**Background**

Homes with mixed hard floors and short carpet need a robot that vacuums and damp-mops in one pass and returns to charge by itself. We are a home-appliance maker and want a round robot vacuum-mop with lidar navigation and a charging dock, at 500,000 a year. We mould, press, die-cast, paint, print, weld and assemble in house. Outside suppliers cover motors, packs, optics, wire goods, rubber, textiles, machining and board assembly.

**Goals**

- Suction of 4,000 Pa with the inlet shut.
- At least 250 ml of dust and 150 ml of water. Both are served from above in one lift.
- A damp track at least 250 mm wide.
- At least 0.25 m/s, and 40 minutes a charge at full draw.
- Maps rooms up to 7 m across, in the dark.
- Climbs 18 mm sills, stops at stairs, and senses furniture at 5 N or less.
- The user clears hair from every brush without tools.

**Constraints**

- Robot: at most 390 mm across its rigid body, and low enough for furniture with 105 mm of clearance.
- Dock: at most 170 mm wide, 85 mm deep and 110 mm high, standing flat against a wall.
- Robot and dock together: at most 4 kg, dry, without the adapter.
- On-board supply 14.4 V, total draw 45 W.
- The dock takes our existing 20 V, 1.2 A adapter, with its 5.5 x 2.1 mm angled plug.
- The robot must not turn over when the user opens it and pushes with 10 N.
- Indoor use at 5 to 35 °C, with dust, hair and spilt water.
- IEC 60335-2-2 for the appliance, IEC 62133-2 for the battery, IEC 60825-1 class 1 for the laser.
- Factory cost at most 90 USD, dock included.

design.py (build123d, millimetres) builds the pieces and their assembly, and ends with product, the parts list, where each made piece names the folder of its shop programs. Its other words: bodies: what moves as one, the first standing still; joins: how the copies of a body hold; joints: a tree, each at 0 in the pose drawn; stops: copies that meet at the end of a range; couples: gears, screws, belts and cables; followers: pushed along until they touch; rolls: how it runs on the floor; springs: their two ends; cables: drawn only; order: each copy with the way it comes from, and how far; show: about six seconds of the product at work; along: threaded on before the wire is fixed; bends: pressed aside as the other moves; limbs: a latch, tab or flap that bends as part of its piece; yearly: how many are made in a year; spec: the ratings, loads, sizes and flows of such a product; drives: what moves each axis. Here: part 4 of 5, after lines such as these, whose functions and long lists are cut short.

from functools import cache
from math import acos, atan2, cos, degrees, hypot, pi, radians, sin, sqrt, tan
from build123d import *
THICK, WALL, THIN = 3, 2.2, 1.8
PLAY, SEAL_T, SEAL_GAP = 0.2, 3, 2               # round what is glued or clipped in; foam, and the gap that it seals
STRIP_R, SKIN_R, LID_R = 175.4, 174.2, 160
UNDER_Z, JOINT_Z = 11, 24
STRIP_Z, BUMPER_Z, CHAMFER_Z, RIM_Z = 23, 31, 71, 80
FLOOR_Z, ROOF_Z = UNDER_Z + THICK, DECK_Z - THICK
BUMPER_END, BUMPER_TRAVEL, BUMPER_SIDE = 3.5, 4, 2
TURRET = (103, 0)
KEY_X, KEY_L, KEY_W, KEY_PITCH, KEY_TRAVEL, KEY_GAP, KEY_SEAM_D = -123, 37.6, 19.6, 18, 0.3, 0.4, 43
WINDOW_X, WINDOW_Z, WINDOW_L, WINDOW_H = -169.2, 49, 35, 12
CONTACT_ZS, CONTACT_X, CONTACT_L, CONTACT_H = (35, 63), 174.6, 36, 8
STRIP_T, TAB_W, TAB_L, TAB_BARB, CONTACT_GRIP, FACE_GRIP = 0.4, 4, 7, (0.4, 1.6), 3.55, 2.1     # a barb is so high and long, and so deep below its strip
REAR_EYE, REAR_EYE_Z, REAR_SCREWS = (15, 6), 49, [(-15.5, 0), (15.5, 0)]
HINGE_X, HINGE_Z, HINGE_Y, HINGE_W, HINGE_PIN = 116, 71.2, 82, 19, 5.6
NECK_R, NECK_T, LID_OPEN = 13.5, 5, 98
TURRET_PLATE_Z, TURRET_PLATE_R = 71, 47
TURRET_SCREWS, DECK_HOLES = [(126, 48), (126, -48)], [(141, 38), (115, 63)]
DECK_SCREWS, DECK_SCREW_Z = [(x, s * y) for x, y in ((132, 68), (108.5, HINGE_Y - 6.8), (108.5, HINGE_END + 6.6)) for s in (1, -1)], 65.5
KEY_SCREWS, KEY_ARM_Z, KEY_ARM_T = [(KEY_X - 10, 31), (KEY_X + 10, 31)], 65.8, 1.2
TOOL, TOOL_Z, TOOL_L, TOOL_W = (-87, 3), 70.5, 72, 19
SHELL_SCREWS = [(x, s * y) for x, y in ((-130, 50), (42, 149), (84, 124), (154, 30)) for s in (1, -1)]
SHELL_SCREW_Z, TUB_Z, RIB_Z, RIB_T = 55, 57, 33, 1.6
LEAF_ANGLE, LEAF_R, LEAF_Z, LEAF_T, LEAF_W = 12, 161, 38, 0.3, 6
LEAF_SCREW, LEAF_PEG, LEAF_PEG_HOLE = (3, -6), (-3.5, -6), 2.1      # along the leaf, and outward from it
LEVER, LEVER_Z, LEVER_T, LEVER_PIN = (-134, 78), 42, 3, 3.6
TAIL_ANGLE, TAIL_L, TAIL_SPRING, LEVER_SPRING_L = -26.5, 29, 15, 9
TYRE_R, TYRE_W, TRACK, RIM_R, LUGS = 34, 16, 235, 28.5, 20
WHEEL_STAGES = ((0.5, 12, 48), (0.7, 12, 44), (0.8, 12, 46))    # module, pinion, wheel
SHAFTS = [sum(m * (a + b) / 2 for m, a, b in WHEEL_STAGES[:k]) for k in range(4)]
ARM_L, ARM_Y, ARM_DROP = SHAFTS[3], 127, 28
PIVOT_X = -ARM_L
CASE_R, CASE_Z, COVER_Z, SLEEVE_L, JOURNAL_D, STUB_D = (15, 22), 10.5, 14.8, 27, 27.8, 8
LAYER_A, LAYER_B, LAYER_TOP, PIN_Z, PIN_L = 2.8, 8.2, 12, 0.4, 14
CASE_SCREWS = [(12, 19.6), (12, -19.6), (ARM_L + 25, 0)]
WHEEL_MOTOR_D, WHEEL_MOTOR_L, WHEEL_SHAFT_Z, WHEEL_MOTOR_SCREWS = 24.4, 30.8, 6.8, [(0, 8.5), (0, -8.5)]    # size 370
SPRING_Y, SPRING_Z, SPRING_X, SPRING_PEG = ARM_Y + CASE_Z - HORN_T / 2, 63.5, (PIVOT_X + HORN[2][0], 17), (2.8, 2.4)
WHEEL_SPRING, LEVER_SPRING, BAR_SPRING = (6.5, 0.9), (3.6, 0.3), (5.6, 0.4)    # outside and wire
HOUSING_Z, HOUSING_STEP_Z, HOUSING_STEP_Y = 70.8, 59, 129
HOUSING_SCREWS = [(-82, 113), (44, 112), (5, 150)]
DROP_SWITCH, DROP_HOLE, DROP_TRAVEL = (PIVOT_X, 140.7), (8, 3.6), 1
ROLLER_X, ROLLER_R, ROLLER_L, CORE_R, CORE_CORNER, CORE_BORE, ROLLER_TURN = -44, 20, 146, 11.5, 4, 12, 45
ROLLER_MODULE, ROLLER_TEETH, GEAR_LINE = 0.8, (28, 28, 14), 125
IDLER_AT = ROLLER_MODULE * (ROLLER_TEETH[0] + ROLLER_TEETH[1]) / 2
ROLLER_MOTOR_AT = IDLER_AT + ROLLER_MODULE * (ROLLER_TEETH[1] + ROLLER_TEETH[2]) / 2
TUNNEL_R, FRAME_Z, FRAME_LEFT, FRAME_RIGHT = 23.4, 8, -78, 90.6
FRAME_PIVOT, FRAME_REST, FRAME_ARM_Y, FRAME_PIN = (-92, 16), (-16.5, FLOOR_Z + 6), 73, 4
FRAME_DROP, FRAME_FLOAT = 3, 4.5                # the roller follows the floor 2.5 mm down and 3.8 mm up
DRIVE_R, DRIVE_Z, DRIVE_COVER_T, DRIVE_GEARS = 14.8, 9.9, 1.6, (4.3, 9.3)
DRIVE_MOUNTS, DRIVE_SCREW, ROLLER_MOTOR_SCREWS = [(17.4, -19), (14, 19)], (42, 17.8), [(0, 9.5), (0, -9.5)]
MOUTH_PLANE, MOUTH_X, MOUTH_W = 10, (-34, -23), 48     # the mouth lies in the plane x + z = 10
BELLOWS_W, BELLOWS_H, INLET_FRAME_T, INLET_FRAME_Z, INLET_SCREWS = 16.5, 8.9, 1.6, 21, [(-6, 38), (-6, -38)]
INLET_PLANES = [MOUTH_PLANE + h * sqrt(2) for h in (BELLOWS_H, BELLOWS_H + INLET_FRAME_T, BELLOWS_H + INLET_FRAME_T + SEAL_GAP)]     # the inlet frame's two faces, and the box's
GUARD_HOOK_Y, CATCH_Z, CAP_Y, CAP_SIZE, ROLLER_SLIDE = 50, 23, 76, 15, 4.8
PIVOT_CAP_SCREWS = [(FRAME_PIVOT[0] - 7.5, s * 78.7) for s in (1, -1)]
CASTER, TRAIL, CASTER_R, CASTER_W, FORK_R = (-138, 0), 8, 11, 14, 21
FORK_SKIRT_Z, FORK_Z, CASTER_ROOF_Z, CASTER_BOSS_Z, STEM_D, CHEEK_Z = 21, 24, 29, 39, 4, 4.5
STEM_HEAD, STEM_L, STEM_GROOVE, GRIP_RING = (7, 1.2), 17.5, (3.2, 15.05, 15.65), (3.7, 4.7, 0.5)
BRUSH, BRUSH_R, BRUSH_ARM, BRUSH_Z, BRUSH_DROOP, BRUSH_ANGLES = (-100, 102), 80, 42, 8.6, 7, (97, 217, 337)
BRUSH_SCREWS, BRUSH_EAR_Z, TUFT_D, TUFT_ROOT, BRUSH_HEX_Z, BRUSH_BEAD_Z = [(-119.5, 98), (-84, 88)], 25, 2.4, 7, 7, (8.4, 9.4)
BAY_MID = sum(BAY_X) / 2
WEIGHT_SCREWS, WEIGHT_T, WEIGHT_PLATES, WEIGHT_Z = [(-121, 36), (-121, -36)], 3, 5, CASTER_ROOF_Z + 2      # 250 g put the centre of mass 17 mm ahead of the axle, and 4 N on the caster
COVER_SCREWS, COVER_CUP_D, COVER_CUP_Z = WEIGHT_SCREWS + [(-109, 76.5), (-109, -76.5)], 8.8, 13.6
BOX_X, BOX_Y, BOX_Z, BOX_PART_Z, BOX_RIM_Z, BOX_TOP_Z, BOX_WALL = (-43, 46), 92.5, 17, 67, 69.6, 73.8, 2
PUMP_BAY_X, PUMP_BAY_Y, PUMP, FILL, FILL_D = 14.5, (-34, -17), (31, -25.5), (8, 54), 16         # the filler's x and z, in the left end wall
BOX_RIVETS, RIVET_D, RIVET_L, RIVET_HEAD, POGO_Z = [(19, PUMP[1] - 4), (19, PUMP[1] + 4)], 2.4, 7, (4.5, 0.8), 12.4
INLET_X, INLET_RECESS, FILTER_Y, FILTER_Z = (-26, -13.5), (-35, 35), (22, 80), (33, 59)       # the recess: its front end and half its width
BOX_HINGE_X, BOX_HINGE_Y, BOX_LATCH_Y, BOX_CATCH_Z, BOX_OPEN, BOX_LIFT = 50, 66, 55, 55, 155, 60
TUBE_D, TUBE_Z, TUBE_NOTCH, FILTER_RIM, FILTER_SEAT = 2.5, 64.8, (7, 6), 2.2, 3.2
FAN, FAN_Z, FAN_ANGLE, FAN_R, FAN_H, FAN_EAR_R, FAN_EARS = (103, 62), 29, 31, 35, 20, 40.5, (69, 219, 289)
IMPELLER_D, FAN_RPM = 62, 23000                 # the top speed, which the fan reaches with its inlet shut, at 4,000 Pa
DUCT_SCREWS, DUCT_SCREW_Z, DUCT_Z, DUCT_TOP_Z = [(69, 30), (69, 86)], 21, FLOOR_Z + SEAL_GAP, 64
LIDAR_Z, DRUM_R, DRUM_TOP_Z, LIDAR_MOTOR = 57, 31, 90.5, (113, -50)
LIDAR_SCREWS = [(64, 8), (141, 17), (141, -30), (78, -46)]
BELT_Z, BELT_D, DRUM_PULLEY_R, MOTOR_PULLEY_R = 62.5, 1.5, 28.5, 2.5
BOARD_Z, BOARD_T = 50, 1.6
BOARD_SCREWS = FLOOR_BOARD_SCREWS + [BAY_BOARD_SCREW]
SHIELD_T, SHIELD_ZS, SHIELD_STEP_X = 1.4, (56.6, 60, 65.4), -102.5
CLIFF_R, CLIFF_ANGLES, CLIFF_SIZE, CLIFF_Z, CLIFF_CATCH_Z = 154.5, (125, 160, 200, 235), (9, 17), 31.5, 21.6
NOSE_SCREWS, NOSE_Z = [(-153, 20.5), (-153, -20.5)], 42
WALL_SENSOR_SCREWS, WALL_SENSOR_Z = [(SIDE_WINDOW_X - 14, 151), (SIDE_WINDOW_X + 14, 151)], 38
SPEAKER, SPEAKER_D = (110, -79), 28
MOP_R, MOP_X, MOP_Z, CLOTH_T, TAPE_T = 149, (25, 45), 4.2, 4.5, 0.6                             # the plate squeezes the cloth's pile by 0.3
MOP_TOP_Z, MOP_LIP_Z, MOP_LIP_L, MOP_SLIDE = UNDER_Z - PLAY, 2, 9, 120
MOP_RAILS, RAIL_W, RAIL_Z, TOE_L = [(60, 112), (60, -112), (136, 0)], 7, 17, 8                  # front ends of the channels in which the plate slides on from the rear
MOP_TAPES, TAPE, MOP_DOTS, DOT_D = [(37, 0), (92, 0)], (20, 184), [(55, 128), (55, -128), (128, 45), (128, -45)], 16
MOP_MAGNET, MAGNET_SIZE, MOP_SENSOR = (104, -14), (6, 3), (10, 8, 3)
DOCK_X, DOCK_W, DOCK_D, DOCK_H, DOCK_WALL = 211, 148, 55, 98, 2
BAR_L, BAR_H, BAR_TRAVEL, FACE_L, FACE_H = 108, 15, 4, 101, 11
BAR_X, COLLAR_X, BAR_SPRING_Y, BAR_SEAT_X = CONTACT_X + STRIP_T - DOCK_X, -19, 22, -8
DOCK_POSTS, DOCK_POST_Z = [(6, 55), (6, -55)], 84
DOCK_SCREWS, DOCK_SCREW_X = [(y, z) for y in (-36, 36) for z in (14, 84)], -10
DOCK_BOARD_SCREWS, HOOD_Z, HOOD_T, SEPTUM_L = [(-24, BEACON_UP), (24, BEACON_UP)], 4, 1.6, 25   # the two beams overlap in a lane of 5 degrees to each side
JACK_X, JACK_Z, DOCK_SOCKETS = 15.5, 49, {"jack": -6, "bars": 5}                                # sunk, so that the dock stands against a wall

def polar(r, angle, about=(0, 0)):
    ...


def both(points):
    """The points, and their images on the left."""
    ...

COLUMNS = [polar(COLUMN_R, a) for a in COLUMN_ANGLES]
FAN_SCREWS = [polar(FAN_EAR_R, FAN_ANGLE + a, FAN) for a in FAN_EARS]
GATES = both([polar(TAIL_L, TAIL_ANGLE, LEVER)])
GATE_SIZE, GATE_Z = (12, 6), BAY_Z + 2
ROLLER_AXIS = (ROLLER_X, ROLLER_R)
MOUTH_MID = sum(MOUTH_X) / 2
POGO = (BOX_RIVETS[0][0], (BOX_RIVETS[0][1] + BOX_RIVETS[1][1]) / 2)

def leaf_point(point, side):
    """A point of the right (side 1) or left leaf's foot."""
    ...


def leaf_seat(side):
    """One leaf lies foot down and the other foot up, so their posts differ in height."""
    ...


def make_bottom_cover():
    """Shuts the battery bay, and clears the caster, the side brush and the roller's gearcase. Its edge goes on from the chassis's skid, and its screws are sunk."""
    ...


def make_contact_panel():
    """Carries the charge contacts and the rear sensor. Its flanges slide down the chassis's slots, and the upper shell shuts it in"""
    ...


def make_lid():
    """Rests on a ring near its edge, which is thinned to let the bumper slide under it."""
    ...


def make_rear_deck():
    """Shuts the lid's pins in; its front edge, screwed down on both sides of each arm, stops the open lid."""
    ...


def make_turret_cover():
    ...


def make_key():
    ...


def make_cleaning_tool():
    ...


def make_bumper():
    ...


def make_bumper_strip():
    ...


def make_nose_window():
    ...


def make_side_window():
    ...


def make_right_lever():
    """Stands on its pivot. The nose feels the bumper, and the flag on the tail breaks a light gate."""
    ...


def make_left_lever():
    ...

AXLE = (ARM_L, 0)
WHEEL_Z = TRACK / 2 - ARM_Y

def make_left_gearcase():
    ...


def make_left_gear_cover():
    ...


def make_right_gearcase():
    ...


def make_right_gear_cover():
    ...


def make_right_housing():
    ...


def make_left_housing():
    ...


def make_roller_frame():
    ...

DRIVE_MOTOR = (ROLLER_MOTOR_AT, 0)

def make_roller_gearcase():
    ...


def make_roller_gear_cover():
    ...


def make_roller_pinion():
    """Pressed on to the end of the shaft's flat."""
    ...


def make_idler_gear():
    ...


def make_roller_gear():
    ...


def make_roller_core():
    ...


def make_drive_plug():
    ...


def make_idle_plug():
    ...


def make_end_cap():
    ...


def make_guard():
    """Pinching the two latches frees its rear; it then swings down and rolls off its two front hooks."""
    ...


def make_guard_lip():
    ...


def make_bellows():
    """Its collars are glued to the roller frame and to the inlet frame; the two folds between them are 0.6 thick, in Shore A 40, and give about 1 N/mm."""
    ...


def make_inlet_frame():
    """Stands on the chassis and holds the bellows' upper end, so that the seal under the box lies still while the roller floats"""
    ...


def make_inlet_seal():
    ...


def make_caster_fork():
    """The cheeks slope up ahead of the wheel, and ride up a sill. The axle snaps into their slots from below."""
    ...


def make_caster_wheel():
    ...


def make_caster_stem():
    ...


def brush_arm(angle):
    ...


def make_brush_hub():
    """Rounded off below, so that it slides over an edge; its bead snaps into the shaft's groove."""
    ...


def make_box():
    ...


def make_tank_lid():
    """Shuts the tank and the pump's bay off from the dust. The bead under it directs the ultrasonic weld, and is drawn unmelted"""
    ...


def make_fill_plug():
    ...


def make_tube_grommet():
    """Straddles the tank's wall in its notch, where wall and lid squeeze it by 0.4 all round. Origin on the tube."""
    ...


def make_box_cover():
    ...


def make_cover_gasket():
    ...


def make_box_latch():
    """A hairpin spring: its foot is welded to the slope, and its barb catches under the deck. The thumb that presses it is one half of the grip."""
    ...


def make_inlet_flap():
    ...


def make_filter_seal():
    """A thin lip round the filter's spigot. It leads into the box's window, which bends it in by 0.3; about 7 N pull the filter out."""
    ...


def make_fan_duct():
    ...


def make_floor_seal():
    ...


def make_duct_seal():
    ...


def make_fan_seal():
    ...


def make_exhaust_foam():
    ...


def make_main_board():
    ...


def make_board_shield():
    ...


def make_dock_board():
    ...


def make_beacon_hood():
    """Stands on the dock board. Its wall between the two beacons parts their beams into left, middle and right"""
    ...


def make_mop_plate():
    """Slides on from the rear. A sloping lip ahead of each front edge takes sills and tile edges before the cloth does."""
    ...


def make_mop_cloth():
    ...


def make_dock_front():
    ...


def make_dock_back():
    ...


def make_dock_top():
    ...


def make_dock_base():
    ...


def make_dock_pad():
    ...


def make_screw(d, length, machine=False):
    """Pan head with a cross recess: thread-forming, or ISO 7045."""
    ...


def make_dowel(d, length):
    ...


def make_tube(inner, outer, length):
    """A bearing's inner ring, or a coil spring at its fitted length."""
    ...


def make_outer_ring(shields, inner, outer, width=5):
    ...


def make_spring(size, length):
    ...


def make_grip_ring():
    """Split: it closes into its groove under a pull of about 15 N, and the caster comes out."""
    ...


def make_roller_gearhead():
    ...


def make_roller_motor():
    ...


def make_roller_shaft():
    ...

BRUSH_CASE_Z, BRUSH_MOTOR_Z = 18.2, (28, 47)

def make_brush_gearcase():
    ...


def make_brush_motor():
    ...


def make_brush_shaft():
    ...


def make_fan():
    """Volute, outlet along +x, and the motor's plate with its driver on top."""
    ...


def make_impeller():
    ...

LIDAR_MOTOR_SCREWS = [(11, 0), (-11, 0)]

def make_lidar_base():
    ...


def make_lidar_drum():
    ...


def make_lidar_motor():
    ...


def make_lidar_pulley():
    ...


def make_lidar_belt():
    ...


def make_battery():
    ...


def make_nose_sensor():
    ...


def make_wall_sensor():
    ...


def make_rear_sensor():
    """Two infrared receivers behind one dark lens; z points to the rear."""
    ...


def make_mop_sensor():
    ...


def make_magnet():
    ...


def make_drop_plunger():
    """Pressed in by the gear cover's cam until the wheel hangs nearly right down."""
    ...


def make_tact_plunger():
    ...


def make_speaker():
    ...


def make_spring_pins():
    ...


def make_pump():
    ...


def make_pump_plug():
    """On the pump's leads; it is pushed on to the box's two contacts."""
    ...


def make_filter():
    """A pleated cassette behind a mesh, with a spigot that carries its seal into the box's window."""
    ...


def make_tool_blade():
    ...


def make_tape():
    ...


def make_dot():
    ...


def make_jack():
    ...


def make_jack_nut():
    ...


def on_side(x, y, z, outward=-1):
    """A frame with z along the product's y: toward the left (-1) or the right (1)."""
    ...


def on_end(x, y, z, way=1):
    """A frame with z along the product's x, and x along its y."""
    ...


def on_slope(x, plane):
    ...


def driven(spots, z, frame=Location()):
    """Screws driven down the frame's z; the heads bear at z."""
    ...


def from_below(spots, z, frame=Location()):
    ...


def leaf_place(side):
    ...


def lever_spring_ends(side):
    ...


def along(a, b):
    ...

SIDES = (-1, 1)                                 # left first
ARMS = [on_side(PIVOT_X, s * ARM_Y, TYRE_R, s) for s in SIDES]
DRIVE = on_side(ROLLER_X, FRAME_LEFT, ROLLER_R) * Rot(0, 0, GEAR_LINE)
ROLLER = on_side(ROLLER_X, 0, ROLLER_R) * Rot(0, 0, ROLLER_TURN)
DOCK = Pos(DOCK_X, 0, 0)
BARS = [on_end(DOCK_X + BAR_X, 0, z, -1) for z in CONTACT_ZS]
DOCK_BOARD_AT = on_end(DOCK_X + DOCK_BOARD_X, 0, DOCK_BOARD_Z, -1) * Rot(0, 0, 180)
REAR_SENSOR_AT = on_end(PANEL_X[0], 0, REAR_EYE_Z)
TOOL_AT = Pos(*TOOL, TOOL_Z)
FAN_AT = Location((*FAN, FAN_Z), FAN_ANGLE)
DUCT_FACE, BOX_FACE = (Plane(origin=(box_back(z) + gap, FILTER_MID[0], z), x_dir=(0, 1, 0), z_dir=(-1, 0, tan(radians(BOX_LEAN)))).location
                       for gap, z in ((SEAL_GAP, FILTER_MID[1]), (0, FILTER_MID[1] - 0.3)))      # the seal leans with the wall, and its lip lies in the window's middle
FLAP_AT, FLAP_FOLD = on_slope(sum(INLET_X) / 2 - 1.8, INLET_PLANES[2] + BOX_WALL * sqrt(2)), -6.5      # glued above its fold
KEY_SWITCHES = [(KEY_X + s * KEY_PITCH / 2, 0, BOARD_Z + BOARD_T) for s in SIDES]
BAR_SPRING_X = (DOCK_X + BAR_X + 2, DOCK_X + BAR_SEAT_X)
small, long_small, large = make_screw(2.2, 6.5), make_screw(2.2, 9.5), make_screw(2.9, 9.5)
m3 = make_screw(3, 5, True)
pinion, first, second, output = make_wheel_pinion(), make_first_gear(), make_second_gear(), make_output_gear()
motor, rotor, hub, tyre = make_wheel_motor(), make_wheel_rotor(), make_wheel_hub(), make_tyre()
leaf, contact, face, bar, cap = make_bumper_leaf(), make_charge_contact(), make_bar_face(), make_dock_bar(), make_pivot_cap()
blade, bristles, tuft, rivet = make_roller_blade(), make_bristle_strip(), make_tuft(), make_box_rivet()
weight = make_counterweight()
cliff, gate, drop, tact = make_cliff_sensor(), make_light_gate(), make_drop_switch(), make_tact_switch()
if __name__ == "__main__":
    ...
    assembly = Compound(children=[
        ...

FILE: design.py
        *[at * large for at in from_below(SHELL_SCREWS, SHELL_SCREW_Z)],  # Shell screw
        Location() * make_lid(),  # Lid-1
        Location() * make_rear_deck(),  # Rear deck-1
        *[at * small for at in from_below(DECK_SCREWS, DECK_SCREW_Z)],  # Deck screw
        Location() * make_turret_cover(),  # Turret cover-1
        *[at * small for at in driven(TURRET_SCREWS, TURRET_PLATE_Z + 2)],  # Turret screw
        Location() * make_key(),  # Key-1
        *[at * small for at in from_below(KEY_SCREWS, KEY_ARM_Z)],  # Key screw
        Location() * make_contact_panel(),  # Contact panel-1
        *[on_end(CONTACT_X - STRIP_T, 0, z) * contact for z in CONTACT_ZS],  # Charge contact
        REAR_SENSOR_AT * make_rear_sensor(),  # Rear sensor-1
        *[at * small for at in from_below(REAR_SCREWS, -BOARD_T, REAR_SENSOR_AT)],  # Rear sensor screw
        TOOL_AT * make_cleaning_tool(),  # Cleaning tool-1
        TOOL_AT * Location((0.5, 7.5 - TOOL_L / 2, 1.2), -45) * make_tool_blade(),  # Tool blade-1

        Location() * make_bumper(),  # Bumper-1
        Location() * make_bumper_strip(),  # Bumper strip-1
        *[at * long_small for at in from_below(COLUMNS, BUMPER_Z - 2)],  # Strip screw
        Location() * make_nose_window(),  # Nose window-1
        Location() * make_side_window(),  # Side window-1
        *[leaf_place(s) * leaf for s in SIDES],  # Bumper leaf
        *[Pos(*leaf_point(LEAF_SCREW, s), leaf_seat(s) + LEAF_T) * small for s in SIDES],  # Leaf screw
        Pos(LEVER[0], -LEVER[1], LEVER_Z) * make_left_lever(),  # Left lever-1
        Pos(*LEVER, LEVER_Z) * make_right_lever(),  # Right lever-1
        *[along(*lever_spring_ends(s)) * make_spring(LEVER_SPRING, LEVER_SPRING_L) for s in SIDES],  # Lever spring
        *[Location((GATES[0][0], s * GATES[0][1], GATE_Z), s * TAIL_ANGLE) * gate for s in SIDES],  # Light gate

        Location() * make_left_housing(),  # Left wheel housing-1
        Location() * make_right_housing(),  # Right wheel housing-1
        *[at * large for at in driven(both(HOUSING_SCREWS), TYRE_R + 2)],  # Housing screw
        ARMS[0] * make_left_gearcase(),  # Left gearcase-1
        ARMS[1] * make_right_gearcase(),  # Right gearcase-1
        ARMS[0] * make_left_gear_cover(),  # Left gear cover-1
        ARMS[1] * make_right_gear_cover(),  # Right gear cover-1
        *[at * small for arm in ARMS for at in driven(CASE_SCREWS, CASE_Z + THIN, arm)],  # Gearcase screw
        *[arm * Rot(0, 0, 90 + 90 * s) * motor for arm, s in zip(ARMS, SIDES)],  # Wheel motor
        *[arm * rotor for arm in ARMS],  # Wheel rotor
        *[at * m3 for arm in ARMS for at in driven(WHEEL_MOTOR_SCREWS, 2, arm)],  # Wheel motor screw
        *[arm * pinion for arm in ARMS],  # Wheel pinion
        *[arm * Pos(SHAFTS[1], 0) * first for arm in ARMS],  # First gear
        *[arm * Pos(SHAFTS[2], 0) * second for arm in ARMS],  # Second gear
        *[arm * Pos(*AXLE) * output for arm in ARMS],  # Output gear
        *[arm * Pos(x, 0, PIN_Z) * make_dowel(2, PIN_L) for arm in ARMS for x in SHAFTS[1:3]],  # Gear pin
        *[arm * Pos(*AXLE, -3) * make_outer_ring(10.7, 13.4, 16) for arm in ARMS],  # Wheel bearing outer
        *[arm * Pos(*AXLE, -3) * make_tube(8, 10.6, 5) for arm in ARMS],  # Wheel bearing inner
        *[arm * Pos(*AXLE, WHEEL_Z) * hub for arm in ARMS],  # Wheel hub
        *[arm * Pos(*AXLE, WHEEL_Z) * tyre for arm in ARMS],  # Tyre
        *[at * long_small for arm in ARMS for at in from_below([AXLE], WHEEL_Z - 3, arm)],  # Wheel screw
        *[on_end(SPRING_X[0] - 0.05, s * SPRING_Y, SPRING_Z) * make_spring(WHEEL_SPRING, SPRING_X[1] - SPRING_X[0]) for s in SIDES],  # Wheel spring
        *[Pos(DROP_SWITCH[0], s * DROP_SWITCH[1], HOUSING_STEP_Z) * drop for s in SIDES],  # Drop switch
        *[Pos(DROP_SWITCH[0], s * DROP_SWITCH[1], HOUSING_STEP_Z) * make_drop_plunger() for s in SIDES],  # Drop plunger

        Location() * make_roller_frame(),  # Roller frame-1
        *[Pos(*at, FRAME_PIVOT[1] + 2.2) * cap for at in PIVOT_CAP_SCREWS],  # Pivot cap
        *[at * small for at in driven(PIVOT_CAP_SCREWS, FRAME_PIVOT[1] + 4.2)],  # Pivot screw
        DRIVE * make_roller_gearcase(),  # Roller gearcase-1
        DRIVE * make_roller_gear_cover(),  # Roller gear cover-1
        *[at * make_screw(2.2, 16) for at in driven(DRIVE_MOUNTS, DRIVE_Z + DRIVE_COVER_T, DRIVE)],  # Drive screw
        *[at * small for at in driven([DRIVE_SCREW], DRIVE_Z + DRIVE_COVER_T, DRIVE)],  # Drive cover screw
        DRIVE * Pos(*DRIVE_MOTOR) * make_roller_gearhead(),  # Roller gearhead-1
        DRIVE * Pos(*DRIVE_MOTOR) * make_roller_motor(),  # Roller motor-1
        DRIVE * Pos(*DRIVE_MOTOR) * make_roller_shaft(),  # Roller motor shaft-1
        *[at * m3 for at in driven(ROLLER_MOTOR_SCREWS, 2, DRIVE * Pos(*DRIVE_MOTOR))],  # Roller motor screw
        DRIVE * Pos(*DRIVE_MOTOR) * make_roller_pinion(),  # Roller pinion-1
        DRIVE * Pos(IDLER_AT, 0) * make_idler_gear(),  # Idler gear-1
        DRIVE * Pos(IDLER_AT, 0, 1) * make_dowel(2, 10),  # Idler pin-1
        DRIVE * make_roller_gear(),  # Roller gear-1
        DRIVE * Pos(0, 0, -1) * make_outer_ring(13, 16.1, 19),  # Drive bearing outer-1
        DRIVE * Pos(0, 0, -1) * make_tube(10, 12.9, 5),  # Drive bearing inner-1
        ROLLER * make_roller_core(),  # Roller core-1
        *[ROLLER * Rot(0, 0, a) * blade for a in (0, 180)],  # Roller blade
        *[ROLLER * Rot(0, 0, a) * bristles for a in (90, 270)],  # Bristle strip
        ROLLER * Pos(0, 0, ROLLER_L / 2) * make_drive_plug(),  # Drive plug-1
        ROLLER * Pos(0, 0, -ROLLER_L / 2) * Rot(180, 0, 0) * make_idle_plug(),  # Idle plug-1
        on_side(ROLLER_X, CAP_Y, ROLLER_R, 1) * make_outer_ring(7, 9.1, 11),  # End bearing outer-1
        on_side(ROLLER_X, CAP_Y, ROLLER_R, 1) * make_tube(5, 6.9, 5),  # End bearing inner-1
        on_side(ROLLER_X, CAP_Y, ROLLER_R, 1) * make_end_cap(),  # End cap-1
        Location() * make_guard(),  # Guard-1
        on_side(ROLLER_X + 17.5, 0, FRAME_Z - 2) * make_guard_lip(),  # Guard lip-1
        on_slope(MOUTH_MID, MOUTH_PLANE) * make_bellows(),  # Bellows-1
        Location() * make_inlet_frame(),  # Inlet frame-1
        on_slope(sum(INLET_X) / 2 - 1.8, INLET_PLANES[1]) * make_inlet_seal(),  # Inlet seal-1
        *[at * small for at in driven(INLET_SCREWS, INLET_FRAME_Z + INLET_FRAME_T)],  # Inlet screw

        Pos(*CASTER) * make_caster_fork(),  # Caster fork-1
        Pos(*CASTER, FORK_Z) * make_caster_stem(),  # Caster stem-1
        Pos(*CASTER, FORK_Z + STEM_GROOVE[1]) * make_grip_ring(),  # Caster clip-1
        on_side(CASTER[0] + TRAIL, 0, CASTER_R) * make_caster_wheel(),  # Caster wheel-1
        on_side(CASTER[0] + TRAIL, 10, CASTER_R) * make_dowel(3, 20),  # Caster axle-1
        *[Pos(0, 0, WEIGHT_Z + k * WEIGHT_T) * weight for k in range(WEIGHT_PLATES)],  # Counterweight
        *[at * make_screw(2.9, 22) for at in driven(WEIGHT_SCREWS, WEIGHT_Z + WEIGHT_PLATES * WEIGHT_T)],  # Weight screw

        Pos(*BRUSH) * make_brush_gearcase(),  # Brush gearcase-1
        Pos(*BRUSH) * make_brush_motor(),  # Brush motor-1
        Location(BRUSH, BRUSH_ANGLES[0]) * make_brush_shaft(),  # Brush shaft-1
        *[at * small for at in driven(BRUSH_SCREWS, BRUSH_EAR_Z + 2)],  # Brush motor screw
        Location(BRUSH, BRUSH_ANGLES[0]) * make_brush_hub(),  # Brush hub-1
        *[Pos(*BRUSH) * brush_arm(a).location * tuft for a in BRUSH_ANGLES],  # Tuft

        Location() * make_box(),  # Box-1
        Location() * make_box_cover(),  # Box cover-1
        Pos(0, 0, BOX_TOP_Z - WALL - SEAL_T) * make_cover_gasket(),  # Cover gasket-1
        *[on_side(BOX_HINGE_X, s * (BOX_HINGE_Y - 0.5), BOX_PART_Z, s) * make_dowel(2, 8) for s in SIDES],  # Cover pin
        Location() * make_tank_lid(),  # Tank lid-1
        on_side(FILL[0], 0.04 - BOX_Y, FILL[1]) * make_fill_plug(),  # Fill plug-1
        Location() * make_box_latch(),  # Box latch-1
        FLAP_AT * make_inlet_flap(),  # Inlet flap-1
        Location() * make_filter(),  # Filter-1
        BOX_FACE * make_filter_seal(),  # Filter seal-1
        on_side(PUMP[0], PUMP_BAY_Y[0] - 0.8, TUBE_Z) * make_tube_grommet(),  # Tube grommet-1
        Pos(*PUMP, BOX_Z + BOX_WALL) * make_pump(),  # Pump-1
        *[Pos(*at, BOX_Z) * rivet for at in BOX_RIVETS],  # Box contact
        Pos(*POGO, BOX_Z + BOX_WALL) * make_pump_plug(),  # Pump plug-1
        Pos(*POGO, POGO_Z) * make_spring_pins(),  # Spring pins-1

        Location() * make_fan_duct(),  # Fan duct-1
        *[at * small for at in driven(DUCT_SCREWS, DUCT_SCREW_Z + THIN)],  # Duct screw
        DUCT_FACE * make_duct_seal(),  # Duct seal-1
        Pos(*FAN, FAN_Z - SEAL_GAP) * make_fan_seal(),  # Fan seal-1
        Pos(0, 0, FLOOR_Z) * make_floor_seal(),  # Floor seal-1
        FAN_AT * make_fan(),  # Fan-1
        FAN_AT * make_impeller(),  # Impeller-1
        *[at * large for at in driven(FAN_SCREWS, FAN_Z + 2)],  # Fan screw
        FAN_AT * on_end(FAN_R + 3, 0, FAN_H / 2) * make_exhaust_foam(),  # Exhaust foam-1

        Pos(*TURRET) * make_lidar_base(),  # Lidar base-1
        Pos(*TURRET) * make_lidar_drum(),  # Lidar drum-1
        Pos(*LIDAR_MOTOR, LIDAR_Z) * make_lidar_motor(),  # Lidar motor-1
        Pos(*LIDAR_MOTOR) * make_lidar_pulley(),  # Lidar pulley-1
        *[at * make_screw(2.5, 5, True) for at in driven(LIDAR_MOTOR_SCREWS, LIDAR_Z + 2, Pos(*LIDAR_MOTOR))],  # Lidar motor screw
        Pos(*TURRET, BELT_Z) * make_lidar_belt(),  # Lidar belt-1
        *[at * large for at in driven(LIDAR_SCREWS, LIDAR_Z + 2)],  # Lidar screw

        Pos(0, 0, BOARD_Z) * make_main_board(),  # Main board-1
        *[Pos(*at) * tact for at in KEY_SWITCHES],  # Key switch
        *[Pos(*at) * make_tact_plunger() for at in KEY_SWITCHES],  # Key plunger
        Location() * make_board_shield(),  # Board shield-1
        *[at * long_small for at in driven(BOARD_SCREWS, BOARD_Z + BOARD_T + SHIELD_T)],  # Board screw
        Pos(BAY_MID, 0, UNDER_Z + 9.5) * make_battery(),  # Battery-1
        Location() * make_bottom_cover(),  # Bottom cover-1
        *[at * large for at in from_below(COVER_SCREWS, COVER_CUP_Z - WALL)],  # Cover screw
        *[Location(polar(CLIFF_R, a), a) * cliff for a in CLIFF_ANGLES],  # Cliff sensor
        Pos(0, 0, NOSE_Z) * make_nose_sensor(),  # Nose sensor-1
        Pos(0, 0, WALL_SENSOR_Z) * make_wall_sensor(),  # Wall sensor-1
        *[at * small for at in driven(NOSE_SCREWS, NOSE_Z + 1.6) + driven(WALL_SENSOR_SCREWS, WALL_SENSOR_Z + 1.6)],  # Sensor screw
        Pos(*SPEAKER, FLOOR_Z) * make_speaker(),  # Speaker-1

        Location() * make_mop_plate(),  # Mop plate-1
        *[Pos(*at, CLOTH_T + TAPE_T) * make_tape() for at in MOP_TAPES],  # Hook tape
        *[Pos(*at, CLOTH_T) * make_tape() for at in MOP_TAPES],  # Loop tape
        *[Pos(*at, CLOTH_T + TAPE_T) * make_dot() for at in MOP_DOTS],  # Hook dot
        *[Pos(*at, CLOTH_T) * make_dot() for at in MOP_DOTS],  # Loop dot
        Location() * make_mop_cloth(),  # Mop cloth-1
        Pos(*MOP_MAGNET, MOP_TOP_Z - MAGNET_SIZE[1] - PLAY) * make_magnet(),  # Mop magnet-1
        Pos(*MOP_MAGNET, FLOOR_Z) * make_mop_sensor(),  # Mop sensor-1

        DOCK * make_dock_base(),  # Dock base-1
        DOCK * make_dock_pad(),  # Dock pad-1
        DOCK * make_dock_front(),  # Dock front-1
        DOCK * make_dock_back(),  # Dock back-1
        DOCK * make_dock_top(),  # Dock top-1
        *[at * large for at in from_below(DOCK_POSTS, DOCK_POST_Z, DOCK)],  # Dock top screw
        *[on_end(DOCK_X + DOCK_SCREW_X, y, z) * large for y, z in DOCK_SCREWS],  # Dock back screw
        *[at * bar for at in BARS],  # Dock bar
        *[at * face for at in BARS],  # Bar face
        *[on_end(BAR_SPRING_X[0], s * BAR_SPRING_Y, z) * make_spring(BAR_SPRING, BAR_SPRING_X[1] - BAR_SPRING_X[0]) for z in CONTACT_ZS for s in SIDES],  # Bar spring
        DOCK_BOARD_AT * make_dock_board(),  # Dock board-1
        DOCK_BOARD_AT * Pos(0, 0, BOARD_T) * make_beacon_hood(),  # Beacon hood-1
        *[at * make_screw(2.2, 16) for at in driven(DOCK_BOARD_SCREWS, BOARD_T + HOOD_Z + HOOD_T, DOCK_BOARD_AT)],  # Dock board screw
        on_end(DOCK_X + JACK_X, 0, JACK_Z) * make_jack(),  # Dock jack-1
        on_end(DOCK_X + JACK_X - DOCK_WALL, 0, JACK_Z, -1) * make_jack_nut(),  # Jack nut-1
    ])


# ================================================================ product
def n(name, count=1, first=1):
    """The names of some copies of a piece."""
    return [f"{name}-{k}" for k in range(first, first + count)]


def made(name, material, finish, **more):
    return {name: {"folder": name.lower().replace(" ", "_"), "material": material, "finish": finish, **more}}


def bought(name, what, finish=None, grams=None, **more):
    return {name: {"bought": what, **({"finish": finish} if finish else {}), **({"grams": grams} if grams else {}), **more}}


def tapped(spots, d, pitch, depth):
    return [{"male": False, "d": d, "pitch": pitch, "from": [*at, 0], "to": [*at, -depth]} for at in spots]


WHITE, BLACK, GREY, DARK, ACETAL = "#eef0ea plastic", "black plastic", "#8d9094 plastic", "#0b0d16 plastic", "acetal (POM)"
WHEEL_MOTOR = "DC motor 370, 12 V 5600 rpm 3 mN m, with knurled shaft and Hall encoder"
ROLLER_MOTOR = "gear motor 385, 14.4 V 9600 rpm 10 W, with 4:1 planetary gearbox"
BRUSH_MOTOR = "side brush gear motor 14.4 V 180 rpm 1.5 W, 40:1"
BLOWER = "brushless fan motor 14.4 V 25 W, with 4000 Pa blower and driver"
LIDAR = "triangulation lidar 5 V 1.5 W, 8 m, class 1"
LIDAR_DRIVE = "DC motor 32 x 17.5, 5 V 3100 rpm, with pulley"
TACT, DETECTOR = "tact switch 6 x 6 x 5, 24 V 50 mA", "snap-in detector microswitch 5 V 10 mA"
SCREWS = {"TAPPING 2.2x6.5": ("Deck", "Turret", "Key", "Leaf", "Gearcase", "Pivot", "Drive cover", "Brush motor", "Duct", "Sensor", "Rear sensor", "Inlet"), "TAPPING 2.9x22": ("Weight",),
          "TAPPING 2.2x9.5": ("Strip", "Wheel", "Board"), "TAPPING 2.2x16": ("Drive", "Dock board"), "TAPPING 2.9x9.5": ("Shell", "Housing", "Fan", "Lidar", "Cover", "Dock top", "Dock back"),
          "ISO7045 M3x5": ("Wheel motor", "Roller motor"), "ISO7045 M2.5x5": ("Lidar motor",)}      # the motor screws are bought with a locking patch
PIECES = [
    *(made(name, "ABS", WHITE) for name in (
        "Upper shell", "Lid", "Rear deck", "Turret cover", "Bumper", "Bumper strip", "Cleaning tool", "Left wheel housing", "Right wheel housing",
        "Left gearcase", "Right gearcase", "Wheel hub", "Roller frame", "Pivot cap", "Guard", "Mop plate", "Contact panel", "Dock base", "Dock back", "Dock top", "Dock bar")),
    made("Chassis", "PC-ABS V0", WHITE), made("Bottom cover", "PC-ABS V0", WHITE), made("Key", "ABS", "#c9cfd6 plastic"),
    *(made(name, "ABS", BLACK) for name in ("Roller gearcase", "Fan duct", "Inlet frame", "Beacon hood")),
    *(made(name, "ABS", GREY) for name in ("Roller core", "Drive plug", "Idle plug", "End cap")),
    *(made(name, "PC", DARK) for name in ("Nose window", "Side window", "Dock front")),
    *(made(name, "PC", "clear") for name in ("Box", "Box cover", "Tank lid", "Box latch")),
    *(made(name, ACETAL, "white plastic") for name in ("Left gear cover", "Right gear cover", "Wheel pinion", "Second gear", "Roller pinion", "Roller gear", "Caster fork")),
    *(made(name, "PA6", "#e8e2cf plastic") for name in ("First gear", "Output gear", "Idler gear")),
    *(made(name, ACETAL, BLACK) for name in ("Left lever", "Right lever")),
    made("Caster wheel", "PA6", BLACK), made("Roller gear cover", "PA6", BLACK), made("Board shield", "PP", "#dfe5e6 plastic"),
    made("Tyre", "TPE", "black rubber"), made("Brush hub", "TPE", "white plastic"), made("Roller blade", "TPE", "#e4602a plastic"),
    made("Guard lip", "rubber EPDM", "grey rubber"), *(made(name, "TPE", "black rubber") for name in ("Bellows", "Filter seal")), made("Inlet flap", "rubber EPDM", "grey rubber"), made("Dock pad", "rubber EPDM", "grey rubber"),
    *(made(name, "silicone", "grey rubber") for name in ("Fill plug", "Tube grommet")), made("Mop cloth", "fabric", "grey fabric"),
    *(made(name, "foam", "black foam") for name in ("Cover gasket", "Inlet seal", "Duct seal", "Fan seal", "Floor seal", "Exhaust foam")),
    made("Bumper leaf", "stainless spring steel 301", "stainless steel", flexible=True),
    *(made(name, "brass C260", "nickel") for name in ("Charge contact", "Bar face", "Box contact")),
    made("Caster stem", "cold-heading steel C10C", "zinc steel"), made("Counterweight", "galvanised steel DX51D", "zinc steel"),
    *(made(name, "stainless steel 304", "stainless steel") for name in ("Wheel spring", "Lever spring", "Bar spring")),
    *(made(name, "FR4", "green") for name in ("Main board", "Dock board")),
    *(bought(f"{name} screw", what, "zinc steel") for what, names in SCREWS.items() for name in names),
    bought("Gear pin", "ISO2338 2x14"), bought("Idler pin", "ISO2338 2x10"),
    bought("Cover pin", "knurled hinge pin 2 x 8", "stainless steel", 0.2),      # its knurl is drawn plain
    bought("Caster axle", "ISO2338 3x20"), bought("Caster clip", "wire grip ring for a 4 mm stem", "stainless steel", 0.02, material="stainless spring steel 301", flexible=True),
    *(bought(f"{name} bearing {ring}", f"BEARING {size}") for name, size in (("Wheel", 688), ("Drive", 6800), ("End", 685)) for ring in ("outer", "inner")),
    bought("Wheel motor", WHEEL_MOTOR, "zinc steel", 58, threads=tapped(WHEEL_MOTOR_SCREWS, 3, 0.5, 4)), bought("Wheel rotor", WHEEL_MOTOR, "blackened steel", 2),
    bought("Roller motor", ROLLER_MOTOR, "zinc steel", 88), bought("Roller gearhead", ROLLER_MOTOR, BLACK, 28, threads=tapped(ROLLER_MOTOR_SCREWS, 3, 0.5, 4)), bought("Roller motor shaft", ROLLER_MOTOR, "steel", 2),
    bought("Brush motor", BRUSH_MOTOR, "#ece8dc plastic", 52), bought("Brush gearcase", BRUSH_MOTOR, BLACK, 24), bought("Brush shaft", BRUSH_MOTOR, "white plastic", 2),
    bought("Fan", BLOWER, BLACK, 135), bought("Impeller", BLOWER, GREY, 35),
    bought("Lidar base", LIDAR, BLACK, 62), bought("Lidar drum", LIDAR, "#c8401e plastic", 72),
    bought("Lidar motor", LIDAR_DRIVE, "zinc steel", 43, threads=tapped(LIDAR_MOTOR_SCREWS, 2.5, 0.45, 4)), bought("Lidar pulley", LIDAR_DRIVE, BLACK, 0.7),
    bought("Lidar belt", "round belt 65 x 1.5", "black rubber", 0.5, material="rubber NBR"),
    bought("Battery", "lithium-ion pack 4S 18650, 14.4 V 2600 mAh, with protection board and thermistor", "#2f6db5 plastic", 210),
    bought("Pump", "micro diaphragm pump 5 V 0.5 W, with check valve", BLACK, 18), bought("Filter", "pleated filter cassette 64 x 32 x 9, with mesh screen", "white plastic", 16),
    bought("Spring pins", "two-pole spring-pin connector, 8 mm pitch, 1 A", BLACK, 1), bought("Pump plug", "two-pole receptacle for 2.4 mm pins, 8 mm pitch, 1 A", "white plastic", 0.8),
    bought("Rear sensor", "infrared docking sensor module 3.3 V, with two receivers", DARK, 2), bought("Mop sensor", "Hall sensor module 3.3 V, with leads", BLACK, 0.5), bought("Mop magnet", "MAGNET 6x3"),
    bought("Cliff sensor", "snap-in infrared cliff sensor module 3.3 V", "#3a3d42 plastic", 4), bought("Nose sensor", "infrared docking and obstacle sensor module 3.3 V", BLACK, 7),
    bought("Wall sensor", "infrared wall sensor module 3.3 V", BLACK, 4), bought("Light gate", "slotted photo-interrupter 3.3 V, with leads", BLACK, 1),
    bought("Drop switch", DETECTOR, BLACK, 0.5), bought("Drop plunger", DETECTOR, "white plastic", 0.1), bought("Key switch", TACT, BLACK, 0.2), bought("Key plunger", TACT, BLACK, 0.1),
    bought("Speaker", "loudspeaker 28 mm 8 ohm 1 W", BLACK, 8),
    bought("Tuft", "nylon bristle tuft 45 mm", "#d9dde2 plastic", 0.4, material="PA6", flexible=True), bought("Bristle strip", "nylon strip brush 146 x 14, tufted in a V", BLACK, 6, material="PA6", flexible=True),
    bought("Tool blade", "thread cutter blade 8 x 7 x 0.4", "stainless steel", 0.2),
    *(bought(f"{half} tape", "hook-and-loop tape 20 mm", "white fabric", 1.7, material="fabric") for half in ("Hook", "Loop")),
    *(bought(f"{half} dot", "hook-and-loop dot 16 mm", "white fabric", 0.1, material="fabric") for half in ("Hook", "Loop")),
    bought("Dock jack", "JACK 5.5x2.1"), bought("Jack nut", "ISO4035 M8x1"),
]

X, Y, Z = [1, 0, 0], [0, 1, 0], [0, 0, 1]
LEFT, RIGHT, UP, DOWN, FRONT, BACK = [0, -1, 0], Y, Z, [0, 0, -1], [-1, 0, 0], X
HANDS = (("left", "Left", 1, -1), ("right", "Right", 2, 1))      # name, pieces' name, copy, side
ROLLER_PARTS = ["Roller core-1", *n("Roller blade", 2), *n("Bristle strip", 2), "Drive plug-1", "Idle plug-1", "End bearing inner-1"]
DOCK_PARTS = ["Dock base-1", "Dock pad-1", "Dock front-1", "Dock back-1", "Dock top-1", *n("Dock top screw", 2), *n("Dock back screw", 4), *n("Bar spring", 4), "Dock board-1",
              "Beacon hood-1", *n("Dock board screw", 2), "Dock jack-1", "Jack nut-1"]
IDLER, ROLLER_MOTOR_AXIS = (polar(r, GEAR_LINE, ROLLER_AXIS) for r in (IDLER_AT, ROLLER_MOTOR_AT))
LEVER_SWING, LATCH_SWING, CATCH_SWING, PINCH_SWING, CLIP_SWING, KEY_SWING, FLAP_SWING, RUN = 3.8, 8, 5.5, 9, 4, 1.5, 60, 300


def hinge(name, on, at, axis, **more):
    return {"name": name, "type": "hinge", "on": on, "moves": name, "at": list(at), "axis": axis, **more}

def slide(name, on, at, axis, travel, **more):
    return {"name": name, "type": "slide", "on": on, "moves": name, "at": list(at), "axis": axis, "range": [0, travel], **more}


def in_side(point, y=0):
    return point[0], y, point[1]


def stop(joint, at, *between):
    return {"joint": joint, "at": at, "between": list(between)}


def mesh(follows, driver, pinion, wheel, pinion_teeth, wheel_teeth):
    return {"follows": follows, "drive": driver, "ratio": -wheel_teeth / pinion_teeth, "between": [pinion, wheel]}


def drive(joint, fixed, moving, rated, peak, rpm):
    return {"joint": joint, "by": [fixed, moving], "rated": rated, "peak": peak, "speed": 6 * rpm}


def joined(how, host, *copies):
    return [[copy, host, how] for copy in copies]


def put(copies, way=UP, travel=100, **more):
    return {"put": [copies] if isinstance(copies, str) else copies, **({} if "path" in more else {"from": list(way), "travel": travel}), **more}


def group(name, first, *steps):
    return {"group": name, "steps": [{"put": [first] if isinstance(first, str) else first}, *steps]}


def arm_steps(hand, Hand, k, side):
    """A wheel arm is built aside and laid in its saddles; the housing shuts them."""
    out, inward = [0, side, 0], [0, -side, 0]
    return [
        group(f"{hand} wheel", f"Wheel hub-{k}", put(f"Tyre-{k}", in_place="poured")),
        group(f"{hand} arm", f"{Hand} gearcase-1", put([f"Wheel motor-{k}", f"Wheel rotor-{k}"], inward, 45), put(n("Wheel motor screw", 2, 2 * k - 1), out, 20), put(f"Wheel pinion-{k}", out, 20),
              put([f"Wheel bearing outer-{k}", f"Wheel bearing inner-{k}"], out, 20), put(n("Gear pin", 2, 2 * k - 1), out, 20), put(f"Output gear-{k}", out, 30), put(f"First gear-{k}", out, 20),
              put(f"Second gear-{k}", out, 20), put(f"{Hand} gear cover-1", out, 20), put(n("Gearcase screw", 3, 3 * k - 2), out, 20), put(f"@{hand} wheel", inward, 30), put(f"Wheel screw-{k}", inward, 20)),
        put(f"@{hand} arm"), put(f"{Hand} wheel housing-1"), put(n("Housing screw", 3, 7 - 3 * k)), put([f"Drop switch-{k}", f"Drop plunger-{k}"]), put(f"Wheel spring-{k}")]


ORDER = [
    {"put": ["Chassis-1"]},
    group("caster wheel", "Caster wheel-1", put("Caster axle-1", RIGHT, 25)),
    group("caster", "Caster fork-1", put("Caster stem-1", DOWN, 45), put("Caster clip-1", UP, 10), put("@caster wheel", DOWN, 25)),
    put("@caster", DOWN, 45), *(put(plate) for plate in n("Counterweight", WEIGHT_PLATES)), put(n("Weight screw", 2)),
    put(n("Cliff sensor", 4) + n("Light gate", 2) + ["Speaker-1", "Spring pins-1", "Mop sensor-1"]),
    group("panel", "Contact panel-1", put(n("Charge contact", 2), BACK, 15), put("Rear sensor-1", FRONT, 20), put(n("Rear sensor screw", 2), FRONT, 20)), put("@panel"),
    group("roller drive", "Roller gearcase-1", put(["Roller gearhead-1", "Roller motor-1", "Roller motor shaft-1"], RIGHT, 20), put(n("Roller motor screw", 2), LEFT, 20),
          put("Roller pinion-1", LEFT, 20), put(["Drive bearing outer-1", "Drive bearing inner-1"], LEFT, 20), put("Roller gear-1", LEFT, 20), put("Idler pin-1", LEFT, 20), put("Idler gear-1", LEFT, 20),
          put("Roller gear cover-1", LEFT, 20), put("Drive cover screw-1", LEFT, 20)),
    group("roller frame", "Roller frame-1", put("@roller drive", LEFT, 70), put(n("Drive screw", 2), LEFT, 25), put("Bellows-1", [1, 0, 1], 20)),
    put("@roller frame"), put(n("Pivot cap", 2)), put(n("Pivot screw", 2)),
    group("inlet", "Inlet frame-1", put("Inlet seal-1", [1, 0, 1], 20)), put("@inlet"), put(n("Inlet screw", 2)),
    *(step for hand in HANDS for step in arm_steps(*hand)),
    put(["Brush gearcase-1", "Brush motor-1", "Brush shaft-1"]), put(n("Brush motor screw", 2)),
    group("duct", "Fan duct-1", put("Duct seal-1", FRONT, 20), put("Fan seal-1", UP, 45)),
    put("Floor seal-1"), put("@duct"), put(n("Duct screw", 2)),
    group("fan", ["Fan-1", "Impeller-1"], put("Exhaust foam-1", (*polar(1, FAN_ANGLE), 0), 20)),
    put("@fan"), put(n("Fan screw", 3)),
    group("lidar", "Lidar base-1", put(["Lidar motor-1", "Lidar pulley-1"], DOWN, 20), put(n("Lidar motor screw", 2), UP, 20), put("Lidar drum-1", UP, 30), put("Lidar belt-1", in_place="wound")),
    put("@lidar"), put(n("Lidar screw", 4)),
    put(n("Bumper leaf", 2)), put(n("Leaf screw", 2)), put(["Nose sensor-1", "Wall sensor-1"]), put(n("Sensor screw", 4)),
    *(step for hand, Hand, k, side in HANDS for step in (
        group(f"{hand} lever", f"{Hand} lever-1", put(f"Lever spring-{k}", Vector(lever_spring_ends(side)[1]) - Vector(lever_spring_ends(side)[0]), 12)), put(f"@{hand} lever"))),
    group("board", "Main board-1", *(put([f"Key switch-{k}", f"Key plunger-{k}"], UP, 10) for k in (1, 2))),
    put("@board"), put("Board shield-1"), put(n("Board screw", 4)),
    group("cover", "Box cover-1", put("Cover gasket-1", DOWN, 20)),
    group("filter", "Filter-1", put("Filter seal-1", BACK, 10)),
    group("box", "Box-1", put(n("Box contact", 2), DOWN, 10), put("Pump-1", UP, 70), put("Pump plug-1", UP, 60), put("Inlet flap-1", UP, 50), put("@filter", path=[[-5, 0, 0], [0, 0, 50]]), put("Tube grommet-1", UP, 20),
          put("Tank lid-1", UP, 20), put("Fill plug-1", LEFT, 20), put("Box latch-1", [-1, 0, -1], 20), put("@cover", UP, 20), put("Cover pin-1", LEFT, 35), put("Cover pin-2", RIGHT, 35)),
    put("@box"),
    group("bumper", "Bumper-1", put("Nose window-1", BACK, 20), put("Side window-1", LEFT, 20)),
    group("tool", "Cleaning tool-1", put("Tool blade-1", UP, 10)),
    group("top", "Upper shell-1", put("Key-1", DOWN, 60), put(n("Key screw", 2), DOWN, 60), put("Turret cover-1", UP, 20), put(n("Turret screw", 2), UP, 40),
          put("@tool", UP, 20), put("Lid-1", UP, 50), put("Rear deck-1", UP, 40), put(n("Deck screw", 6), DOWN, 60)),
    put("@top"), put(n("Shell screw", 8), DOWN, 70),
    # The bumper comes from the front, pushes its leaves and levers in, and drops behind its pegs; the strip then keeps it down.
    put("@bumper", path=[[0, 0, 3], [-200, 0, 0]]), put("Bumper strip-1", DOWN, 40), put(n("Strip screw", 4), DOWN, 40),
    put("Battery-1", DOWN, 40), put("Bottom cover-1", DOWN, 20), put(n("Cover screw", 4), DOWN, 20),
    group("end cap", "End cap-1", put(["End bearing outer-1", "End bearing inner-1"], LEFT, 12)),
    group("roller", "Roller core-1", put(n("Roller blade", 2) + n("Bristle strip", 2), LEFT, 155), put("Drive plug-1", LEFT, 20), put("Idle plug-1", RIGHT, 20), put("@end cap", RIGHT, 15)),
    put("@roller", path=[[0, ROLLER_SLIDE, 0], [0, 0, -50]]),
    group("guard", "Guard-1", put("Guard lip-1", DOWN, 10)), put("@guard", DOWN, 30),
    group("side brush", "Brush hub-1", *(put(f"Tuft-{k}", (*polar(1, a), 0), 15) for k, a in enumerate(BRUSH_ANGLES, 1))), put("@side brush", DOWN, 25),
    group("cloth", "Mop cloth-1", put(n("Loop tape", 2) + n("Loop dot", 4), UP, 10)),
    group("mop", "Mop plate-1", put("Mop magnet-1", UP, 10), put(n("Hook tape", 2) + n("Hook dot", 4), DOWN, 10), put("@cloth", DOWN, 10)), put("@mop", BACK, 170),
    *(group(f"bar {k}", f"Dock bar-{k}", put(f"Bar face-{k}", FRONT, 15)) for k in (1, 2)),
    group("dock back", "Dock back-1", put("Dock jack-1", BACK, 20), put("Jack nut-1", FRONT, 50), put("Dock board-1", FRONT, 30), put("Beacon hood-1", FRONT, 30),
          put(n("Dock board screw", 2), FRONT, 30), put(n("Bar spring", 4), FRONT, 35)),
    group("column", "Dock front-1", put("@bar 1", BACK, 50), put("@bar 2", BACK, 50), put("@dock back", BACK, 50), put(n("Dock back screw", 4), BACK, 55)),
    group("dock", "Dock base-1", put("@column", UP, 100), put("Dock top-1", UP, 20), put(n("Dock top screw", 2), DOWN, 100), put("Dock pad-1", DOWN, 10)),
    put("@dock", BACK, 60),
]

BODIES = {
    "frame": [],
    "caster": ["Caster fork-1", "Caster stem-1", "Caster clip-1", "Caster axle-1"], "caster wheel": ["Caster wheel-1"],
    "roller frame": ["Roller frame-1", "Roller gearcase-1", "Roller gear cover-1", *n("Drive screw", 2), "Drive cover screw-1", "Roller gearhead-1", "Roller motor-1", *n("Roller motor screw", 2),
                     "Idler pin-1", "Drive bearing outer-1", "End bearing outer-1", "End cap-1", "Guard-1", "Guard lip-1", "Bellows-1"],
    "roller": ["Roller gear-1", "Drive bearing inner-1", *ROLLER_PARTS], "idler": ["Idler gear-1"], "roller motor": ["Roller motor shaft-1", "Roller pinion-1"],
    "side brush": ["Brush shaft-1", "Brush hub-1", *n("Tuft", 3)], "fan": ["Impeller-1"], "lidar": ["Lidar drum-1"], "lidar motor": ["Lidar pulley-1"],
    "bumper": ["Bumper-1", "Bumper strip-1", *n("Strip screw", 4), "Nose window-1", "Side window-1"], "lid": ["Lid-1"],
    "box": ["Box-1", *n("Box contact", 2), "Pump-1", "Pump plug-1", "Inlet flap-1", "Filter-1", "Filter seal-1", "Tube grommet-1", "Tank lid-1", "Fill plug-1", "Box latch-1", *n("Cover pin", 2)], "box cover": ["Box cover-1", "Cover gasket-1"],
    "mop": ["Mop plate-1", "Mop magnet-1", "Mop cloth-1", *n("Hook tape", 2), *n("Loop tape", 2), *n("Hook dot", 4), *n("Loop dot", 4)],
    "dock": DOCK_PARTS, "power switch": ["Key plunger-1"], "home switch": ["Key plunger-2"], "lower bar": ["Dock bar-1", "Bar face-1"], "upper bar": ["Dock bar-2", "Bar face-2"],
}
JOINTS = [
    hinge("caster", "frame", (*CASTER, CASTER_ROOF_Z), UP), hinge("caster wheel", "caster", (CASTER[0] + TRAIL, 0, CASTER_R), LEFT),
    hinge("roller frame", "frame", in_side(FRAME_PIVOT), LEFT, range=[-FRAME_DROP, FRAME_FLOAT], holds_by="load", lifted=True),      # the floor carries the roller
    hinge("roller", "roller frame", in_side(ROLLER_AXIS), LEFT), hinge("idler", "roller frame", in_side(IDLER, FRAME_LEFT), LEFT), hinge("roller motor", "roller frame", in_side(ROLLER_MOTOR_AXIS, FRAME_LEFT), LEFT),
    hinge("side brush", "frame", (*BRUSH, BRUSH_CASE_Z), UP), hinge("fan", "frame", (*FAN, FAN_Z + FAN_H), UP),
    hinge("lidar", "frame", (*TURRET, BELT_Z), UP), hinge("lidar motor", "frame", (*LIDAR_MOTOR, BELT_Z), UP),
    slide("bumper", "frame", (-SKIN_R, 0, WINDOW_Z), BACK, BUMPER_TRAVEL),      # a knock on a flank also moves it sideways by 2 mm, and trips that side's lever
    hinge("lid", "frame", (HINGE_X, 0, HINGE_Z), RIGHT, range=[0, LID_OPEN], holds_by="hand"),
    slide("box", "frame", (0, 0, BOX_Z), UP, BOX_LIFT, comes_out=True, holds_by="hand", after={"lid": LID_OPEN, "box latch": LATCH_SWING}),
    hinge("box cover", "box", (BOX_HINGE_X, 0, BOX_PART_Z), RIGHT, range=[0, BOX_OPEN], holds_by="hand", after={"lid": LID_OPEN, "box": 2 * BOX_LIFT, "left catch": CATCH_SWING, "right catch": CATCH_SWING}),
    slide("mop", "frame", (*MOP_RAILS[2], MOP_TOP_Z), BACK, MOP_SLIDE, comes_out=True, holds_by="hand", after={"dock": RUN, "left clip": CLIP_SWING, "right clip": CLIP_SWING}),
    *(slide(name, "frame", at, DOWN, KEY_TRAVEL) for name, at in zip(("power switch", "home switch"), KEY_SWITCHES)),
    slide("dock", "frame", (DOCK_X, 0, 0), BACK, RUN, loose=True),
    *(slide(name, "dock", (DOCK_X + BAR_X, 0, z), BACK, BAR_TRAVEL) for name, z in zip(("lower bar", "upper bar"), CONTACT_ZS)),
]
STOPS = [stop("roller frame", -FRAME_DROP, "Roller frame-1", "Chassis-1"), stop("roller frame", FRAME_FLOAT, "Roller frame-1", "Upper shell-1"),
         stop("bumper", 0, "Bumper-1", "Upper shell-1"), stop("bumper", BUMPER_TRAVEL, "Bumper-1", "Upper shell-1"),
         stop("lid", 0, "Lid-1", "Upper shell-1"), stop("lid", LID_OPEN, "Lid-1", "Rear deck-1"), stop("box", 0, "Box-1", "Chassis-1"), stop("mop", 0, "Mop plate-1", "Chassis-1"),
         *(stop(name, at, f"Dock bar-{k}", other) for k, name in ((1, "lower bar"), (2, "upper bar")) for at, other in ((0, "Dock front-1"), (BAR_TRAVEL, "Dock back-1")))]
COUPLES = [mesh("idler", "roller", "Idler gear-1", "Roller gear-1", *ROLLER_TEETH[1::-1]), mesh("roller motor", "idler", "Roller pinion-1", "Idler gear-1", *ROLLER_TEETH[:0:-1]),
           {"follows": "lidar motor", "drive": "lidar", "between": ["Lidar pulley-1", "Lidar drum-1"], "belt": "Lidar belt-1"}]
FOLLOWERS = [{"joint": name, "between": [f"Key plunger-{k}", "key"], "toward": -1} for k, name in ((1, "power switch"), (2, "home switch"))]
SPRINGS = [{"copy": f"Bar spring-{2 * k + j + 1}", "from": ["dock", [BAR_SPRING_X[1], s * BAR_SPRING_Y, z]], "to": [name, [BAR_SPRING_X[0], s * BAR_SPRING_Y, z]]}
           for k, (name, z) in enumerate(zip(("lower bar", "upper bar"), CONTACT_ZS)) for j, s in enumerate(SIDES)]
DRIVES = [drive("roller", "Roller motor-1", "Roller motor shaft-1", 0.05, 0.2, 1200), drive("side brush", "Brush motor-1", "Brush shaft-1", 0.03, 0.1, 180),
          drive("fan", "Fan-1", "Impeller-1", 0.01, 0.02, FAN_RPM), drive("lidar", "Lidar motor-1", "Lidar pulley-1", 0.009, 0.06, 330)]
JOINS = [
    # Gear pins and bearings are pressed in, and also shut in at both ends by shoulders and covers.
    *joined("snap", "Chassis-1", *n("Cliff sensor", 4)), *joined("glue", "Chassis-1", *n("Light gate", 2), "Spring pins-1", "Speaker-1", "Mop sensor-1", "Floor seal-1"),
    *joined("press", "Caster fork-1", "Caster stem-1"), *joined("snap", "Caster fork-1", "Caster axle-1"), *joined("snap", "Caster stem-1", "Caster clip-1"),
    *joined("press", "Roller gearcase-1", "Idler pin-1", "Drive bearing outer-1"), *joined("press", "Roller motor shaft-1", "Roller pinion-1"), *joined("press", "Roller gear-1", "Drive bearing inner-1"),
    *joined("glue", "Roller core-1", "Drive plug-1", "Idle plug-1"), *joined("press", "Idle plug-1", "End bearing inner-1"), *joined("press", "End cap-1", "End bearing outer-1"),
    *joined("snap", "Roller frame-1", "Guard-1"), *joined("glue", "Guard-1", "Guard lip-1"), *joined("glue", "Roller frame-1", "Bellows-1"), *joined("glue", "Inlet frame-1", "Inlet seal-1"),
    *joined("snap", "Brush hub-1", "Brush shaft-1"), *(["Brush hub-1", tuft, "overmould"] for tuft in n("Tuft", 3)),
    *joined("glue", "Fan duct-1", "Duct seal-1", "Fan seal-1"), *joined("glue", "Fan-1", "Exhaust foam-1"), *joined("solder", "Main board-1", *n("Key switch", 2)),
    *joined("press", "Box-1", "Filter seal-1", *n("Cover pin", 2)), *joined("glue", "Box-1", *n("Box contact", 2), "Inlet flap-1", "Pump-1"),
    *joined("weld", "Box-1", "Tank lid-1", "Box latch-1"), *joined("glue", "Filter-1", "Filter seal-1"),
    *joined("press", "Box-1", "Fill plug-1"), *joined("press", "Pump plug-1", *n("Box contact", 2)), *joined("glue", "Box cover-1", "Cover gasket-1"),
    *joined("glue", "Bumper-1", "Nose window-1", "Side window-1"), *joined("snap", "Contact panel-1", *n("Charge contact", 2)),
    *joined("glue", "Cleaning tool-1", "Tool blade-1"), *joined("rests", "Upper shell-1", "Cleaning tool-1"),
    *joined("glue", "Mop plate-1", "Mop magnet-1", *n("Hook tape", 2), *n("Hook dot", 4)), *joined("sew", "Mop cloth-1", *n("Loop tape", 2), *n("Loop dot", 4)),
    *joined("glue", "Dock base-1", "Dock pad-1"), *([f"Bar face-{k}", f"Dock bar-{k}", "snap"] for k in (1, 2)),
]
for hand, Hand, k, side in HANDS:
    arm, wheel, lever, case, housing = f"{hand} arm", f"{hand} wheel", f"{hand} lever", f"{Hand} gearcase-1", f"{Hand} wheel housing-1"
    train = [(f"{hand} rotor", f"Wheel pinion-{k}"), (f"{hand} first gear", f"First gear-{k}"), (f"{hand} second gear", f"Second gear-{k}"), (wheel, f"Output gear-{k}")]
    BODIES |= {arm: [case, f"{Hand} gear cover-1", *n("Gearcase screw", 3, 3 * k - 2), f"Wheel motor-{k}", *n("Wheel motor screw", 2, 2 * k - 1), *n("Gear pin", 2, 2 * k - 1), f"Wheel bearing outer-{k}"],
               lever: [f"{Hand} lever-1"], f"{hand} drop switch": [f"Drop plunger-{k}"], **{name: [copy] for name, copy in train}}
    BODIES[f"{hand} rotor"] += [f"Wheel rotor-{k}"]
    BODIES[wheel] += [f"Wheel bearing inner-{k}", f"Wheel hub-{k}", f"Tyre-{k}", f"Wheel screw-{k}"]
    JOINTS += [hinge(arm, "frame", (PIVOT_X, side * ARM_Y, TYRE_R), RIGHT, range=[0, ARM_DROP], lifted=True),
               *(hinge(name, arm, (PIVOT_X + x, side * ARM_Y, TYRE_R), LEFT) for (name, _), x in zip(train, SHAFTS)),
               hinge(lever, "frame", (LEVER[0], side * LEVER[1], LEVER_Z), [0, 0, -side], range=[0, LEVER_SWING]),
               slide(f"{hand} drop switch", "frame", (DROP_SWITCH[0], side * DROP_SWITCH[1], HOUSING_STEP_Z), DOWN, DROP_TRAVEL)]
    STOPS += [stop(arm, 0, case, housing), stop(arm, ARM_DROP, case, housing)]
    COUPLES += [mesh(fast, slow, pinion, gear_wheel, *teeth) for (fast, pinion), (slow, gear_wheel), (_, *teeth) in zip(train, train[1:], WHEEL_STAGES)][::-1]
    FOLLOWERS += [{"joint": lever, "between": [f"{Hand} lever-1", "Bumper-1"], "toward": -1}, {"joint": f"{hand} drop switch", "between": [f"Drop plunger-{k}", f"{Hand} gear cover-1"], "toward": 1}]
    SPRINGS += [{"copy": f"Wheel spring-{k}", "from": [arm, [SPRING_X[0], side * SPRING_Y, SPRING_Z]], "to": ["frame", [SPRING_X[1], side * SPRING_Y, SPRING_Z]]},
                {"copy": f"Lever spring-{k}", "from": [lever, list(lever_spring_ends(side)[0])], "to": ["frame", list(lever_spring_ends(side)[1])]}]
    DRIVES += [drive(wheel, f"Wheel motor-{k}", f"Wheel rotor-{k}", 0.11, 0.4, 85)]
    JOINS += [*joined("press", case, *n("Gear pin", 2, 2 * k - 1), f"Wheel bearing outer-{k}"), [f"Wheel pinion-{k}", f"Wheel rotor-{k}", "press"], [f"Wheel bearing inner-{k}", f"Output gear-{k}", "press"],
              [f"Tyre-{k}", f"Wheel hub-{k}", "overmould"], [f"Drop switch-{k}", housing, "snap"]]
